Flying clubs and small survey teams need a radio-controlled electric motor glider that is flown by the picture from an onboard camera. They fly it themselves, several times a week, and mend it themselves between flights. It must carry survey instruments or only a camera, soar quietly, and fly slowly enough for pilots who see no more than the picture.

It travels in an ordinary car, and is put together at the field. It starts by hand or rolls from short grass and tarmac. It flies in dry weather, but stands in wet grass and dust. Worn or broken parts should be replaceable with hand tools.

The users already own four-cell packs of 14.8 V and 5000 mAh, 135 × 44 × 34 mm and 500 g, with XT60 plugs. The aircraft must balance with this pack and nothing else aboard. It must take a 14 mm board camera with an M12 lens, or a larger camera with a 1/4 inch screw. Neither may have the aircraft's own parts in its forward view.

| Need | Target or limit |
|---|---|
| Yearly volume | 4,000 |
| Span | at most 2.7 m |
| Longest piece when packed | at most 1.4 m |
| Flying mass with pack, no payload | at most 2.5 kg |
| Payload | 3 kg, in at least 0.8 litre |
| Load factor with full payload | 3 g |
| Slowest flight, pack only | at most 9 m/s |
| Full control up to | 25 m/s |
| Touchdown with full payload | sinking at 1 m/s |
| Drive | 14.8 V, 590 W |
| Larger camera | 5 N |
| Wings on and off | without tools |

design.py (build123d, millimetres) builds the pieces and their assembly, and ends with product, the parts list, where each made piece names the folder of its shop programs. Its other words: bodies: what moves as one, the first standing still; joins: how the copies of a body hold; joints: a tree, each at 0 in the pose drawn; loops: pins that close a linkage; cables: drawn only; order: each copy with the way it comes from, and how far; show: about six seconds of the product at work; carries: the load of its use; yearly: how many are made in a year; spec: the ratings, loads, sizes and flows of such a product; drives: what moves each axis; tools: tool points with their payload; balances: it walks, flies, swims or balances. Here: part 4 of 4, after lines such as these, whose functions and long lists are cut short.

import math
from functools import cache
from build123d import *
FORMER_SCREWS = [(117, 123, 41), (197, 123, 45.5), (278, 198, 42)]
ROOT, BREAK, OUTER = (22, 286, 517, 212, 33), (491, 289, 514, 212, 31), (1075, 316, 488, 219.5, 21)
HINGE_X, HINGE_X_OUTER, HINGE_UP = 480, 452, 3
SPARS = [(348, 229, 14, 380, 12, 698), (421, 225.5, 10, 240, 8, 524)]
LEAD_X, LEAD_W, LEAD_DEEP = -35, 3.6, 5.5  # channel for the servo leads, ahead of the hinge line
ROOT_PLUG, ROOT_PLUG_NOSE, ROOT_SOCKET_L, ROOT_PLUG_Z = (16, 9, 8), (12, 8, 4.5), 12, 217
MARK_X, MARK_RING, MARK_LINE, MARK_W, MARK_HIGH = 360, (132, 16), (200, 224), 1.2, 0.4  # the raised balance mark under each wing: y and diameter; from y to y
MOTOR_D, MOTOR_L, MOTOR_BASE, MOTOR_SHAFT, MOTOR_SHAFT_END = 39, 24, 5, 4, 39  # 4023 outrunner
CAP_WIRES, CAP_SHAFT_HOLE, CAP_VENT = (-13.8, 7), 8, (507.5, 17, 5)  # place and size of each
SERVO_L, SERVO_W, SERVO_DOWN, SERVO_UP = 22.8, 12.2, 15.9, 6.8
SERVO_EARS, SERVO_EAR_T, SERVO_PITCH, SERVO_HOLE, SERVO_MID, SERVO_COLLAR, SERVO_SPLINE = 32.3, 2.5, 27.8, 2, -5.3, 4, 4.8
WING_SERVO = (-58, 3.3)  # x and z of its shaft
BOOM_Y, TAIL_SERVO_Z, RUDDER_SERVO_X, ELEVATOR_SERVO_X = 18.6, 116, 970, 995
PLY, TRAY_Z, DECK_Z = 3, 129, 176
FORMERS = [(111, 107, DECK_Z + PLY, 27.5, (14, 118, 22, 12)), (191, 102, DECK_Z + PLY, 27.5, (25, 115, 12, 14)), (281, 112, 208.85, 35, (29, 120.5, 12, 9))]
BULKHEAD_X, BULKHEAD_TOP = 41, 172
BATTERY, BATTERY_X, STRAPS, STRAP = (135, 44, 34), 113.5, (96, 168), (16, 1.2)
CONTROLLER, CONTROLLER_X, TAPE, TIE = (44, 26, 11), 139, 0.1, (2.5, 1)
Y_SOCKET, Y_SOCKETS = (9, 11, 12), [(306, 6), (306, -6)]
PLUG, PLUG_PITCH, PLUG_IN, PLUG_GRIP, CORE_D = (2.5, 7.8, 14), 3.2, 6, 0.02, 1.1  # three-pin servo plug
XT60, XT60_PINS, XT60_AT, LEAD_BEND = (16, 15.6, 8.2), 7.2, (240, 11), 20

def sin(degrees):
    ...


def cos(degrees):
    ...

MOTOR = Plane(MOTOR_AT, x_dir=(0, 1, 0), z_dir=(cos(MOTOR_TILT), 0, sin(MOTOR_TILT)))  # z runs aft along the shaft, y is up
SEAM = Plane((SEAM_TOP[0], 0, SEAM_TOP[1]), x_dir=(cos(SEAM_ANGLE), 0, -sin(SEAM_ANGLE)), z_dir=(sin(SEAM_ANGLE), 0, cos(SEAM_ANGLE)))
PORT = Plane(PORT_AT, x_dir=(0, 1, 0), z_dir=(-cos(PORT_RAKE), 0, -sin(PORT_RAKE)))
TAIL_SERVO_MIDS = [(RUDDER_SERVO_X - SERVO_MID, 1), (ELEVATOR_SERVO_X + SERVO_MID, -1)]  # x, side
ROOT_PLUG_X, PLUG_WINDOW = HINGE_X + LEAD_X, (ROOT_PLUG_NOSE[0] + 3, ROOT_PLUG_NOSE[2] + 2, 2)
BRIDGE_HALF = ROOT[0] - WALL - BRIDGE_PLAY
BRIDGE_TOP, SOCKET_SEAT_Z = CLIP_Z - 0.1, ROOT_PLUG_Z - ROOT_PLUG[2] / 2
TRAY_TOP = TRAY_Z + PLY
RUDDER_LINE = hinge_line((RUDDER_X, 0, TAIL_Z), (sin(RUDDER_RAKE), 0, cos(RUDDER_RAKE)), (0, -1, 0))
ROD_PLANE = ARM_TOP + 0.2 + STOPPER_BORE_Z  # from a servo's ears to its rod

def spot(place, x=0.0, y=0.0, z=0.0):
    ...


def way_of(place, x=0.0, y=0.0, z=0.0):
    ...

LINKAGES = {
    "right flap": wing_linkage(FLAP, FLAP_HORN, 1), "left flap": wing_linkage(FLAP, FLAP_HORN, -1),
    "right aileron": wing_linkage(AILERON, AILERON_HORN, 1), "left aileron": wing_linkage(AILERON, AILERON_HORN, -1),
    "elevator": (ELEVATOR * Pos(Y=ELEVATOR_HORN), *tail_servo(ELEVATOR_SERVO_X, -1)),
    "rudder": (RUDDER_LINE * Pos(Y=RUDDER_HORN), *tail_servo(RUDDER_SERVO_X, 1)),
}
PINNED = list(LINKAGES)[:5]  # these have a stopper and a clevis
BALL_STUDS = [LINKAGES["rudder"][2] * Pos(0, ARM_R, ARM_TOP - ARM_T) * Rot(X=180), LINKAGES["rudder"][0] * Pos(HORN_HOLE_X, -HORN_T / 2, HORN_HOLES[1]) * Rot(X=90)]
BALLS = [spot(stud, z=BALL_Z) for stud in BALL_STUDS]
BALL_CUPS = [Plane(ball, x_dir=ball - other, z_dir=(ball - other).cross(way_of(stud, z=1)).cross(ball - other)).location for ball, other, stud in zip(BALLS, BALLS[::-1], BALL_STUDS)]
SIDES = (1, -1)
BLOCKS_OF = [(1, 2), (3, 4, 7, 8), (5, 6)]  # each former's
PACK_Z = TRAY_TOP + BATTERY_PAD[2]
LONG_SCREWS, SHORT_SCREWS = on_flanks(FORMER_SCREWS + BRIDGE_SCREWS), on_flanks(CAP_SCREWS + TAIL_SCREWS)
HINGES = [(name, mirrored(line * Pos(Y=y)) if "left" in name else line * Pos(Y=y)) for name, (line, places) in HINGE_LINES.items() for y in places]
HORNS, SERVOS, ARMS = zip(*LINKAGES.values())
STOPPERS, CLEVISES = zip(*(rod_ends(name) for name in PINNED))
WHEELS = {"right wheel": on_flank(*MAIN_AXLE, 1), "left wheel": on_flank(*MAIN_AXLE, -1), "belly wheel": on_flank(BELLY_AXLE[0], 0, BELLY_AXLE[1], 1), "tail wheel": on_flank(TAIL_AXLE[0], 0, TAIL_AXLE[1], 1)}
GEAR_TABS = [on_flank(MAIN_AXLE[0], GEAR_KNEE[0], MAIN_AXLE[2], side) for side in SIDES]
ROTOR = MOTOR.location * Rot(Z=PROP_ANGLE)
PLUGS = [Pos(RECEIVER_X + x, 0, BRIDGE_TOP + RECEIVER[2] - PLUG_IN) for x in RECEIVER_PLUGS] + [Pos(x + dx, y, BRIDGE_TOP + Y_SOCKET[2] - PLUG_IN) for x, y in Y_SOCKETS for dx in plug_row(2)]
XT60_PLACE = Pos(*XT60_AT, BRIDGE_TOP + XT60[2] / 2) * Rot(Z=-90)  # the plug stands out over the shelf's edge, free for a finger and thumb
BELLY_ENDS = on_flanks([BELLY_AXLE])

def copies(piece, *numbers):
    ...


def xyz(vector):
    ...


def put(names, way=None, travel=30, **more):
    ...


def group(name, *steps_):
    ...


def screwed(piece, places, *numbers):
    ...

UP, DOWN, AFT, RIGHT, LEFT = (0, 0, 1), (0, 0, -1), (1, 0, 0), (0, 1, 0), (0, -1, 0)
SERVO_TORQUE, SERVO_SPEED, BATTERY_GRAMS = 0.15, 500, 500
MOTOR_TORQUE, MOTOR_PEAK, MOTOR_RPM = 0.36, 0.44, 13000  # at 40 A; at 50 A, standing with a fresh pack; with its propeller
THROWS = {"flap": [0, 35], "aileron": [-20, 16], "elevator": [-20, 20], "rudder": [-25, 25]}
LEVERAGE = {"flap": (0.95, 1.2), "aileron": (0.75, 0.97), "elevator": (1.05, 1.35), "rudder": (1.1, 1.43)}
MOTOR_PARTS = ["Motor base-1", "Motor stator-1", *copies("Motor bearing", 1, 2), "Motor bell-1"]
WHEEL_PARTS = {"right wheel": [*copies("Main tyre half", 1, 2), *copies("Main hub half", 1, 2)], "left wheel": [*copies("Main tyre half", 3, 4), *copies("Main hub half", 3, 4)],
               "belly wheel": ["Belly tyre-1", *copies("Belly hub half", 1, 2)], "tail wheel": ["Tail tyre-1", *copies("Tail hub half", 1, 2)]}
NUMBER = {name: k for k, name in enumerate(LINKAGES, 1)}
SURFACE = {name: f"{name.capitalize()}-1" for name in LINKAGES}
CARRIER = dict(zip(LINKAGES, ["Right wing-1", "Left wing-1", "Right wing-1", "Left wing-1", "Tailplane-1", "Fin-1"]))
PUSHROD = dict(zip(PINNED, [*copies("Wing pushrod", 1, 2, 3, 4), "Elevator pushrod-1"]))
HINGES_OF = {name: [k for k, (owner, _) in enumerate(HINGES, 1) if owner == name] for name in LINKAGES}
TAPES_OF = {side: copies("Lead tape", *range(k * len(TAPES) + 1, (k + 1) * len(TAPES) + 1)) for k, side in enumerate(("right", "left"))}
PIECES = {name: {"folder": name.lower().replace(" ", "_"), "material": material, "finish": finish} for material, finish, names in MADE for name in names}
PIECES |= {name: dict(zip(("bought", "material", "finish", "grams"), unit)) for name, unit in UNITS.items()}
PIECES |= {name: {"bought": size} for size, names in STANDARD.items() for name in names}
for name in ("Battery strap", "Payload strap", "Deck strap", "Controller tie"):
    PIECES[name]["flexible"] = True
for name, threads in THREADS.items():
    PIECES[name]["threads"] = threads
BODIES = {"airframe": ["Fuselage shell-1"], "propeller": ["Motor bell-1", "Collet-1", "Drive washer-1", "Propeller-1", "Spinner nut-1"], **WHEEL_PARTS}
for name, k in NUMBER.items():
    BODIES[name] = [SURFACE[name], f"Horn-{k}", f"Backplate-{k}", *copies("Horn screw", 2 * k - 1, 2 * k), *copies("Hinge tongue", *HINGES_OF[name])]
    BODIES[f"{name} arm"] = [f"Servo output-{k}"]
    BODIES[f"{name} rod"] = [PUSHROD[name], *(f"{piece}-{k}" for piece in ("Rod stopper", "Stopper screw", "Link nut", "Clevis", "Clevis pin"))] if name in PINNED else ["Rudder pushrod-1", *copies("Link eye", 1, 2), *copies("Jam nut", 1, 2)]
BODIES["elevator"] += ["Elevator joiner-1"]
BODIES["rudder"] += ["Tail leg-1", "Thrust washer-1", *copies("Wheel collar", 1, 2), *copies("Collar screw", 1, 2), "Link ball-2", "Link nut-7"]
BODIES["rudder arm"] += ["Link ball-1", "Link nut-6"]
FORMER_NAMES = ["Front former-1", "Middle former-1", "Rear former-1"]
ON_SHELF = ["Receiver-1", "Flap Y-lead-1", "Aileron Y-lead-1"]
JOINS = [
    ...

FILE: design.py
    *([name, "Spar bridge-1", "glue"] for name in ON_SHELF), *([name, "Battery tray-1", "glue"] for name in ("Speed controller-1", *copies("Battery pad", 1, 2))),
    *([f"Servo plug-{k}", socket, "press"] for k, socket in enumerate(["Receiver-1"] * 6 + ["Flap Y-lead-1"] * 2 + ["Aileron Y-lead-1"] * 2, 1)), ["Battery plug-1", "Power socket-1", "press"],
    *([f"Root plug-{k}", f"Root socket-{k}", "press"] for k in (1, 2)),
    *([strap_, held, "tie"] for strap_ in copies("Battery strap", 1, 2) for held in ("Battery-1", "Battery tray-1")), ["Payload strap-1", "Payload tray-1", "tie"],
    *(["Controller tie-1", held, "tie"] for held in ("Speed controller-1", "Battery tray-1")),
    *([strap_, held, "tie"] for strap_ in copies("Deck strap", 1, 2) for held in ("Camera deck-1", *copies("Deck rail", 1, 2))),
    *([name, f"{side} wing-1", "glue"] for k, side in ((1, "Right"), (2, "Left")) for name in (f"{side} wing panel-1", f"Wing clip-{k}", f"Root plug-{k}")),
    *([f"{spar} spar-{k}", f"{side} {part}-1", "glue"] for k, side in ((1, "Right"), (2, "Left")) for spar in ("Front", "Rear", "Outer") for part in ("wing", "wing panel")),
    *([f"Outer spar-{k}", f"Front spar-{k}", "glue"] for k in (1, 2)), *([f"Wing clip-{k}", "Spar bridge-1", "snap"] for k in (1, 2)),
    *([f"Servo case-{NUMBER[name]}", CARRIER[name].replace("wing", "wing panel"), "glue"] for name in PINNED[:4]),
    *([name, f"{side.capitalize()} wing panel-1", "glue"] for side, names in TAPES_OF.items() for name in names),
    *(join for k, (name, _) in enumerate(HINGES, 1) for join in ([f"Hinge fork-{k}", CARRIER[name], "glue"], [f"Hinge tongue-{k}", SURFACE[name], "glue"])),
    ["Tailplane stiffener-1", "Tailplane-1", "glue"], ["Tailplane panel-1", "Tailplane-1", "glue"], ["Elevator joiner-1", "Elevator-1", "glue"], ["Fin panel-1", "Fin-1", "glue"], ["Fin foot-1", "Fin-1", "glue"], ["Tail leg-1", "Rudder-1", "glue"],
    ["Thrust washer-1", "Tail leg-1", "solder"],
    *([f"Gear nut-{k}", "Gear seat-1", "glue"] for k in (1, 2)),
    *([f"Fin insert-{k}", "Fin foot-1", "press"] for k in (1, 2)),  # knurled, and pressed in hot
    *([a, b, "glue"] for *tyres, a, b in WHEEL_PARTS.values() for a, b in ((a, b), (tyres[0], a), (tyres[-1], b), tyres[:1] + tyres[-1:]) if a != b),
    ["Collet-1", "Motor bell-1", "clamp"],  # squeezed by the drive washer's cone, not by a cross screw
]


def hinge(name, on, place, axis, **more):
    return {"name": name, "type": "hinge", "on": on, "moves": name, "at": xyz(spot(place)), "axis": xyz(way_of(place, **{axis: 1})), **more}


JOINTS = [hinge("propeller", "airframe", ROTOR * Pos(Z=MOTOR_L / 2), "z")]
for name, (horn_place, _, arm_place) in LINKAGES.items():
    JOINTS += [hinge(name, "airframe", horn_place, "y", range=THROWS[name.split()[-1]]), hinge(f"{name} arm", "airframe", arm_place * Pos(Z=SERVO_UP), "z")]
JOINTS += [hinge(f"{name} rod", f"{name} arm", place, "z") for name, place in zip(PINNED, STOPPERS)]
JOINTS += [{**hinge("rudder rod", "rudder arm", BALL_CUPS[0], "x"), "type": "ball"}]
JOINTS += [hinge(name, "rudder" if name == "tail wheel" else "airframe", place, "z") for name, place in WHEELS.items()]
LOOPS = [{"between": [f"{name} rod", name], "at": xyz(spot(place)), "axis": xyz(way_of(place, y=1))} for name, place in zip(PINNED, CLEVISES)]
LOOPS += [{"between": ["rudder rod", "rudder"], "type": "ball", "at": xyz(BALLS[1]), "axis": xyz(way_of(BALL_STUDS[1], z=1))}]
DRIVES = [{"joint": "propeller", "by": ["Motor stator-1", "Motor bell-1"], "rated": MOTOR_TORQUE, "peak": MOTOR_PEAK, "speed": MOTOR_RPM * 6, "brake": False}]
for name, k in NUMBER.items():
    least, mean = LEVERAGE[name.split()[-1]]
    DRIVES += [{"joint": name, "by": [f"Servo case-{k}", f"Servo output-{k}"], "rated": round(SERVO_TORQUE * least / 3, 3), "peak": round(SERVO_TORQUE * least, 3), "speed": round(SERVO_SPEED / mean), "brake": False}]


# ---- Assembly
def wheel_steps(name):
    first, *other, a, b = WHEEL_PARTS[name]
    outward = way_of(WHEELS[name], z=1)
    return group(name, put(first), *(put(half, -outward, 45) for half in other), put(a, outward, 45), put(b, -outward, 45))


def hinge_steps(name):
    """Each hinge is riveted, and glued into the fixed surface from the horn's side."""
    for k in HINGES_OF[name]:
        place = HINGES[k - 1][1]
        yield group(f"hinge {k}", put(f"Hinge fork-{k}"), put(f"Hinge tongue-{k}", way_of(place, x=1), 10), put(f"Hinge pin-{k}", way_of(place, y=1), 15))
        yield put(f"@hinge {k}", way_of(place, z=-1))


def horn_steps(name):
    k, horn_side = NUMBER[name], way_of(LINKAGES[name][0], z=-1)
    return [put(f"Backplate-{k}", -horn_side), put(f"Horn-{k}", horn_side), put(copies("Horn screw", 2 * k - 1, 2 * k), horn_side)]


def servo_step(name, way):
    return put([f"Servo case-{NUMBER[name]}", f"Servo output-{NUMBER[name]}"], way, 45)


def rod_steps(name):
    """The rod is made up with clevis and stopper; the stud goes into the arm, and the clevis swings onto the horn."""
    k = NUMBER[name]
    stopper_, along, sideways = STOPPERS[k - 1], way_of(STOPPERS[k - 1], x=1), way_of(HORNS[k - 1], y=1)
    outward = way_of(stopper_, z=1)
    return [group(f"{name} link", put(PUSHROD[name]), put(f"Clevis-{k}", along), put(f"Rod stopper-{k}", -along), put(f"Stopper screw-{k}", outward)),
            put(f"@{name} link", turn={"at": xyz(spot(stopper_)), "axis": xyz(sideways), "angle": 12}, path=[xyz(outward * 6), [0, 0, -90]]),
            put(f"Link nut-{k}", path=[xyz(outward * -3), [0, 0, 60 if name == "elevator" else -60]]), put(f"Clevis pin-{k}", path=[xyz(outward * 8), [0, 0, -60]])]


def wing_steps(side, k):
    """A jig with two mandrels and a socket holds the spars and the root plug at the bridge's pitch while their glue sets."""
    steps_ = [put(f"{side.capitalize()} wing-1"), group(f"{side} spar", put(f"Front spar-{k}"), put(f"Outer spar-{k}", RIGHT if k == 1 else LEFT, 60)), put(f"@{side} spar", DOWN, 40)]
    steps_ += [put(f"{piece}-{k}", DOWN, 40) for piece in ("Rear spar", "Wing clip", "Root plug")] + [put(f"{side.capitalize()} wing panel-1", DOWN, 40)]
    for name in (f"{side} flap", f"{side} aileron"):
        upward = way_of(LINKAGES[name][0], z=1)
        steps_ += [*hinge_steps(name), put(SURFACE[name], upward, 60), *horn_steps(name), servo_step(name, -upward)]
    return group(f"{side} wing", *steps_, put(TAPES_OF[side], DOWN), *rod_steps(f"{side} flap"), *rod_steps(f"{side} aileron"))


def through_hatch(names, x, lift=0, turned=False):
    """From its place it is lifted, or turned lengthwise, taken along the pod by x, and out at the top."""
    turn = {"turn": {"at": [turned, 0, 0], "axis": [0, 0, 1], "angle": 90}} if turned else {}
    return put(names, path=[move for move in ([0, 0, lift], [x, 0, 0], [0, 0, 220]) if any(move)], **turn)


def former_steps(k, x):
    """Its blocks are glued on at the bench. It goes in lengthwise, and is turned until they meet the dimples."""
    name, side = FORMER_NAMES[k], (-1, 0, 0) if k == 2 else AFT
    return [group(name.lower()[:-2], put(name), put(copies("Screw block", *BLOCKS_OF[k]), side, 10)),
            through_hatch(f"@{name.lower()[:-2]}", x, turned=FORMER_SCREWS[k][0]), *screwed("Long flank screw", LONG_SCREWS, 2 * k + 1, 2 * k + 2)]


SHAFT, RUDDER_DOWN, TRAY_TILT = MOTOR.z_dir, way_of(RUDDER_LINE, y=-1), 30
ORDER = [
    put("Fuselage shell-1"), put("Port cover-1", PORT.z_dir, 60),
    group("nose", put("Nose bulkhead-1"), put("Battery bumper-1", AFT)), through_hatch("@nose", 90),
    # The bridge is wired at the bench, and slid in level over the nose; the joiners hold it while it is screwed
    group("radio", put("Spar bridge-1"), put([*ON_SHELF, *copies("Root socket", 1, 2)], UP), *(put(f"Servo plug-{k}", UP) for k in range(5, len(PLUGS) + 1))), through_hatch("@radio", -222),

    put("Front joiner-1", RIGHT, 640), put("Rear joiner-1", RIGHT, 420), *screwed("Long flank screw", LONG_SCREWS, 7, 8, 9, 10), *former_steps(2, -100),
    group("gear seat", put("Gear seat-1"), put(copies("Gear nut", 1, 2), UP)), through_hatch("@gear seat", -140, 30), *former_steps(0, 60), *former_steps(1, -25),
    *(put(f"Belly spacer-{k}", path=[[0, -16 * side, 0], [0, 0, -60]]) for k, side in enumerate(SIDES, 1)), wheel_steps("belly wheel"), put("@belly wheel", DOWN, 70), put("Belly axle-1", RIGHT, 60),
    *screwed("Belly washer", BELLY_ENDS, 1, 2), *screwed("Belly axle screw", BELLY_ENDS, 1, 2),
    *(put(f"Servo frame-{k}", path=[[0, -12 * side, 0], [200, 0, 0]]) for k, (_, side) in enumerate(TAIL_SERVO_MIDS[::-1], 1)),
    put("Tail seat-1", UP, 60), *screwed("Short flank screw", SHORT_SCREWS, 5, 6, 7, 8),
    group("power pod", put("Right motor cap-1"), put("Left motor cap-1", LEFT), put(copies("Cap screw", 1, 2, 3), RIGHT, 40), put(MOTOR_PARTS, SHAFT, 40), *(put(copies(piece, 1, 2, 3, 4), -SHAFT, 70) for piece in ("Motor washer", "Motor screw"))),
    put("@power pod", SEAM.z_dir, 70), *screwed("Short flank screw", SHORT_SCREWS, 1, 2, 3, 4),
    # Each unit's leads are drawn through the formers' windows to the hatch, and plugged in, before the payload tray covers them
    group("power tray", put("Battery tray-1"), put(copies("Battery pad", 1, 2), UP), put("Speed controller-1", DOWN), put("Controller tie-1", in_place="tied")),
    put("@power tray", turn={"at": [BULKHEAD_X + PLY, 0, TRAY_TOP], "axis": [0, -1, 0], "angle": TRAY_TILT}, path=[xyz(Vector(cos(TRAY_TILT), 0, sin(TRAY_TILT)) * 62), [0, 0, 180]]),
    put(copies("Tray screw", 1, 2), UP, 90), put("Power socket-1", UP, 60), put(copies("Servo plug", 1, 2), UP, 60),
    group("tailplane", put("Tailplane-1"), put("Tailplane stiffener-1", DOWN), put("Tailplane panel-1", DOWN), *hinge_steps("elevator"), put("Elevator-1", UP), put("Elevator joiner-1", DOWN), *horn_steps("elevator")), put("@tailplane", UP, 200),
    group("fin", put("Fin foot-1"), put(copies("Fin insert", 1, 2), DOWN), put("Fin-1", UP, 60), put("Fin panel-1", RIGHT), *hinge_steps("rudder")), put("@fin", UP, 200), put(copies("Tail screw", 1, 2), DOWN, 70),
    servo_step("elevator", LEFT), put(copies("Servo screw", 1, 2), LEFT), *rod_steps("elevator"),
    wheel_steps("tail wheel"), group("tail gear", put("Tail leg-1"), put("Thrust washer-1", along="Tail leg-1"), put("Wheel collar-1", LEFT), put("@tail wheel", LEFT), put("Wheel collar-2", LEFT), put(copies("Collar screw", 1, 2), AFT)), put("@tail gear", way_of(RUDDER_LINE, x=1), 80),
    put("Keeper screw-1", LEFT), put("Keeper nut-1", RIGHT, 5),
    group("rudder", put("Rudder-1"), *horn_steps("rudder")), put("@rudder", path=[[0, -9, 0], [150, 0, 0]]),
    group("rudder link", put("Rudder pushrod-1"), *(put(names, way_of(BALL_CUPS[k - 1], x=1)) for k in (1, 2) for names in (f"Jam nut-{k}", [f"Link eye-{k}", f"Link ball-{k}"]))), put("@rudder link", path=[xyz(RUDDER_DOWN * 8), [0, 60, 0]]),
    put("Link nut-7", path=[xyz(RUDDER_DOWN * -3), [0, 30, 0], [0, 0, -60]]), servo_step("rudder", RIGHT), put([*copies("Servo screw", 3, 4), "Link nut-6"], RIGHT), put(copies("Servo plug", 3, 4), UP, 60),
    group("payload floor", put("Payload tray-1"), put("Tray foot-1", DOWN), put("Payload strap-1", in_place="threaded")), through_hatch("@payload floor", -260, 56),
    *(step for k in (1, 2) for step in (group(f"rail {k}", put(f"Deck rail-{k}"), put(copies("Rail magnet", 2 * k - 1, 2 * k), UP)), put(f"@rail {k}", UP, 90))),
    *(step for k, side in enumerate(("right", "left"), 1) for step in (wheel_steps(f"{side} wheel"), group(f"{side} axle", put(f"Main axle-{k}"), put(f"@{side} wheel", way_of(GEAR_TABS[k - 1], z=-1), 50), put(f"Axle washer-{k}", way_of(GEAR_TABS[k - 1], z=-1))))),
    group("main gear", put("Gear strip-1"), put("@right axle", RIGHT), put("@left axle", LEFT), put("Axle nut-1", LEFT), put("Axle nut-2", RIGHT)),
    put("@main gear", DOWN, 130), put("Gear cover-1", DOWN, 120), put(copies("Gear screw", 1, 2), DOWN, 130),
    wing_steps("right", 1), put("@right wing", RIGHT, 480), wing_steps("left", 2), put("@left wing", LEFT, 480),
    through_hatch("Battery-1", 48, 1), put(copies("Battery strap", 1, 2), in_place="threaded"), put("Battery plug-1", path=[[0, 10, 0], [0, 0, 220]]),
    group("deck", put("Camera deck-1"), put(copies("Deck magnet", 1, 2, 3, 4), UP)), put("@deck", UP, 90), put(copies("Deck strap", 1, 2), in_place="threaded"),
    group("canopy", put("Canopy-1"), put(copies("Canopy catch", 1, 2, 3), DOWN, 60)), put("@canopy", UP, 160),
    *(put(name, SHAFT, 40) for name in BODIES["propeller"][1:]),
]


# ---- Electrics
# 14.8 V, 40 A: battery, XT60 pair and two 14 AWG leads to the speed controller; unplugging the pair is the isolation.
#   There is no fuse, which would cut the radio too: the controller limits the motor's current, and its regulator runs on when it stops the motor.
#   The pack has no protection board, as flight packs don't: the controller guards it against deep discharge, and it is charged outside, through its balance lead.
#   Motor: three 16 AWG phase leads from the controller, under the trays and up the pylon. It commutates without sensors, and stops on loss of signal, low voltage or heat.
#   The controller hangs on plywood in the draught of both scoops (265 mm2, 2.9 W/K at 15 m/s), which leaves by the wheel slot, the cap's vent and the boom.
# 5 V, 5 A: the controller's regulator feeds the receiver (0.1 A) through the throttle lead and a second lead, 3 A each. Six servos take 0.7 A each at stall.
#   Each servo has a three-wire lead (plus, minus, pulse): elevator and rudder through the boom, flaps and ailerons by Y-leads, the root connectors and the wing channels.
# There are no brakes, encoders, fans or stop buttons; each servo has its own potentiometer, and the gyro is in the receiver.
def laid(corners):
    """Points and headings of a lead that runs straight from corner to corner, and bends as gently as its runs allow."""
    corners = [Vector(p) for p in corners]
    ways = [(b - a).normalized() for a, b in zip(corners, corners[1:])]
    room = [(b - a).length * (0.95 if k in (0, len(ways) - 1) else 0.48) for k, (a, b) in enumerate(zip(corners, corners[1:]))]
    path = [(corners[0], ways[0])]
    for corner, coming, going, before, after in zip(corners[1:], ways, ways[1:], room, room[1:]):
        reach = min(before, after, LEAD_BEND)
        path += [(corner - coming * reach, coming), (corner + going * reach, going)]
    return [*path, (corners[-1], ways[-1])]


def lead(d, colour, path):
    return {"d": d, "finish": f"{colour} rubber", "through": [["airframe", xyz(p), xyz(way)] for p, way in path]}


def cable(d, colour, *corners):
    return lead(d, colour, laid(corners))


def ribbon(across_, *corners):
    """Minus, plus and pulse, which start side by side in that direction."""
    path, beside = laid(corners), [Vector(across_)]
    for (_, coming), (_, going) in zip(path, path[1:]):
        beside.append(beside[-1] - (coming + going) * (beside[-1].dot(going) / (1 + coming.dot(going))))
    return [lead(CORE_D, colour, [(p + side * k * CORE_D, way) for (p, way), side in zip(path, beside)]) for k, colour in ((-1, "brown"), (0, "red"), (1, "orange"))]


def servo_lead(plug_, rise, *corners):
    """From the top of a plug."""
    return ribbon(RIGHT, *(spot(PLUGS[plug_], z=PLUG[2] + dz) for dz in (0, rise)), *corners)


def down_the_flank(plug_, z, *corners):
    """From the receiver over the shelf's left edge, and down beside the payload tray to that level."""
    x = spot(PLUGS[plug_]).X
    return servo_lead(plug_, 8, (x, -16, BRIDGE_TOP + 27), (x, -39, 190), (x, -39, z), *corners)


def root_lead(name, k):
    """From a Y-lead's socket over both joiners, and down into the back of a root socket."""
    side, rise = (1 if "right" in name else -1), 6.5 + 1.6 * (k + 1 - 2 * (k % 2))
    x, z = ROOT_PLUG_X + (2.5 if "aileron" in name else -2.5), spot(PLUGS[6], z=PLUG[2] + rise).Z
    return servo_lead(6 + k, rise, (SPARS[0][0], side * 2, z), (x, side * 2, z), (x, side * 2, ROOT_PLUG_Z), (x, side * (BRIDGE_HALF - ROOT_SOCKET_L), ROOT_PLUG_Z))


def wing_lead(name):
    """From the root plug's back, on edge along the channel; the aileron's lead lies behind the flap's."""
    side, outer = (1 if "right" in name else -1), "aileron" in name
    aft, foot = 0.7 if outer else -0.7, 4 - ROD_PLANE - SERVO_DOWN
    at = lambda dx, dy: spot(LINKAGES[name][0], dx, side * dy)
    channel = [(ROOT_PLUG_X + aft, side * y, ROOT[3] + HINGE_UP) for y in (ROOT[0] + ROOT_PLUG[1], BREAK[0])[:1 + outer]]
    return ribbon(UP, *channel, at(LEAD_X + aft, foot - 9.5), at(LEAD_X + aft, foot), at(WING_SERVO[0] + SERVO_MID + SERVO_L / 2, foot))


(MIDDLE_Y, MIDDLE_Z, *_), (REAR_Y, REAR_Z, *_) = (row[4] for row in FORMERS[1:])  # the formers' windows
CONTROLLER_Z = TRAY_Z - TAPE - CONTROLLER[2] / 2


def tail_lead(name, plug_, y):
    """Under the payload tray's left edge and along the boom to the servo's lead end; the elevator's lead passes under both servos and turns back."""
    end, z, low = spot(LINKAGES[name][1], SERVO_MID + SERVO_L / 2).X, TAIL_SERVO_Z, REAR_Z + y / 5
    last = [] if name == "rudder" else [(860, y, z), (930, y, z - 11), (end + 12, y, z - 11), (end + 12, y, z)]
    return down_the_flank(plug_, low, (276, -REAR_Y, low), (380, -REAR_Y, low), (475, -18, low), (540, y, z), *last, (end, y, z))


def feed_lead(k):
    """Five volts from the controller's rear edge; the first lead also carries the throttle's pulse."""
    z, y = MIDDLE_Z + 4.5 - 3 * k, -12 + 6 * k
    return down_the_flank(k, z + 3, (225, 3 - MIDDLE_Y, z), (184, 3 - MIDDLE_Y, z), (164, y, CONTROLLER_Z), (CONTROLLER_X + CONTROLLER[1] / 2, y, CONTROLLER_Z))


def phase_lead(k):
    """From the controller's right end through the formers' windows, under the payload tray's right edge and up the pylon."""
    y, up, x = 1.8 * sin(120 * k), 1.8 * cos(120 * k), CONTROLLER_X - 7 * sin(120 * k)
    start = [(x, CONTROLLER[0] / 2 + dy, CONTROLLER_Z + up) for dy in (0, 16 + y)]
    pod = [(at, side + y, z + up) for at, side, z in ((182, MIDDLE_Y, MIDDLE_Z), (215, MIDDLE_Y, MIDDLE_Z), (265, REAR_Y, REAR_Z), (380, REAR_Y, REAR_Z), (465, 17, REAR_Z))]
    return cable(3, "black", *start, *pod, (502 - up, 8 + y, REAR_Z + up), *(MOTOR.from_local_coords((y, CAP_WIRES[0] + up, dz)) for dz in (-36 - up, MOTOR_BASE + 2)))


def on_xt60(along, pin):
    """Pin 1 is plus, on the XT60 housing's square side, and lies aft."""
    return spot(XT60_PLACE, along, XT60_PINS / 2 * pin)


def pack_lead(colour, pin):
    """From the pack's rear end, up the right flank."""
    plug_, z = on_xt60(-XT60[0] / 2, pin), PACK_Z + BATTERY[2] / 2 - 5 * pin
    return cable(3.5, colour, (BATTERY_X + BATTERY[0] / 2, 16, z), (plug_.X - 22, 16, z), (plug_.X, 34, z + 26), (plug_.X, 34, plug_.Z), plug_)


def supply_lead(colour, pin):
    """From the socket down the left flank, and through the middle former to the controller's left end."""
    socket, z = on_xt60(XT60[0], pin), MIDDLE_Z - 1.5 - 2.2 * pin
    end = Vector(CONTROLLER_X + CONTROLLER[1] / 2 - 2, -CONTROLLER[0] / 2, CONTROLLER_Z - 2.2 * pin)
    return cable(3.5, colour, socket, (socket.X, -32, socket.Z), (socket.X, -39, z), (208, -2 - MIDDLE_Y, z), (185, -2 - MIDDLE_Y, z), end - Vector(0, 19, 0), end)


CABLES = [
    *(run(colour, pin) for run in (pack_lead, supply_lead) for colour, pin in (("red", 1), ("black", -1))),
    *(phase_lead(k) for k in range(3)), *feed_lead(0), *feed_lead(1), *tail_lead("elevator", 2, -6), *tail_lead("rudder", 3, 6),
    *(core for k, (x, y) in enumerate(Y_SOCKETS) for core in servo_lead(4 + k, 9 - 2 * k, (x - 24, y, BRIDGE_TOP + 28 - 2 * k), (x - 15, y, BRIDGE_TOP + 8), (x - Y_SOCKET[0] / 2, y, BRIDGE_TOP + 8))),
    *(core for k, name in enumerate(PINNED[:4]) for core in (*root_lead(name, k), *wing_lead(name))),
]

# With its pack alone, against the bumper, it balances on the mark under the wing. For a camera on the deck, the pack is set
# further aft on its pads. On the ground it sits back 4 degrees, on its tail wheel
product = {
    "name": "FPV motor glider",
    "yearly": 4000,
    "pieces": PIECES,
    "bodies": BODIES,
    "joins": JOINS,
    "joints": JOINTS,
    "loops": LOOPS,
    "drives": DRIVES,
    "tools": [{"on": "Payload tray-1", "at": [MARK_X, 0, TRAY_TOP], "payload_kg": 3}],  # a full load flies only near the balance point
    "balances": True,
    "carries": [{"on": ["Payload tray-1"], "newtons": 30}, {"on": ["Camera deck-1"], "newtons": 5}],
    "cables": CABLES,
    "order": ORDER,
    "show": [
        {"move": {"propeller": 720, "right flap": 20, "left flap": 20, "elevator": -15, "right wheel": -360, "left wheel": 360}, "seconds": 1.5, "steady": True},
        {"move": {"propeller": 1800, "right flap": 0, "left flap": 0, "elevator": 0, "right aileron": -20, "left aileron": 16, "rudder": 20}, "seconds": 1.5, "steady": True},
        {"move": {"propeller": 2880, "elevator": 12, "right aileron": 16, "left aileron": -20, "rudder": -20}, "seconds": 1.5, "steady": True},
        {"move": {"propeller": 3600, "right flap": 35, "left flap": 35, "elevator": -10, "right aileron": 0, "left aileron": 0, "rudder": 0}, "seconds": 1.5, "steady": True},
    ],
    "spec": {"size": [1230, 2400, None], "grams": 1700 + BATTERY_GRAMS, "volts": 14.8, "watts": 590},
}
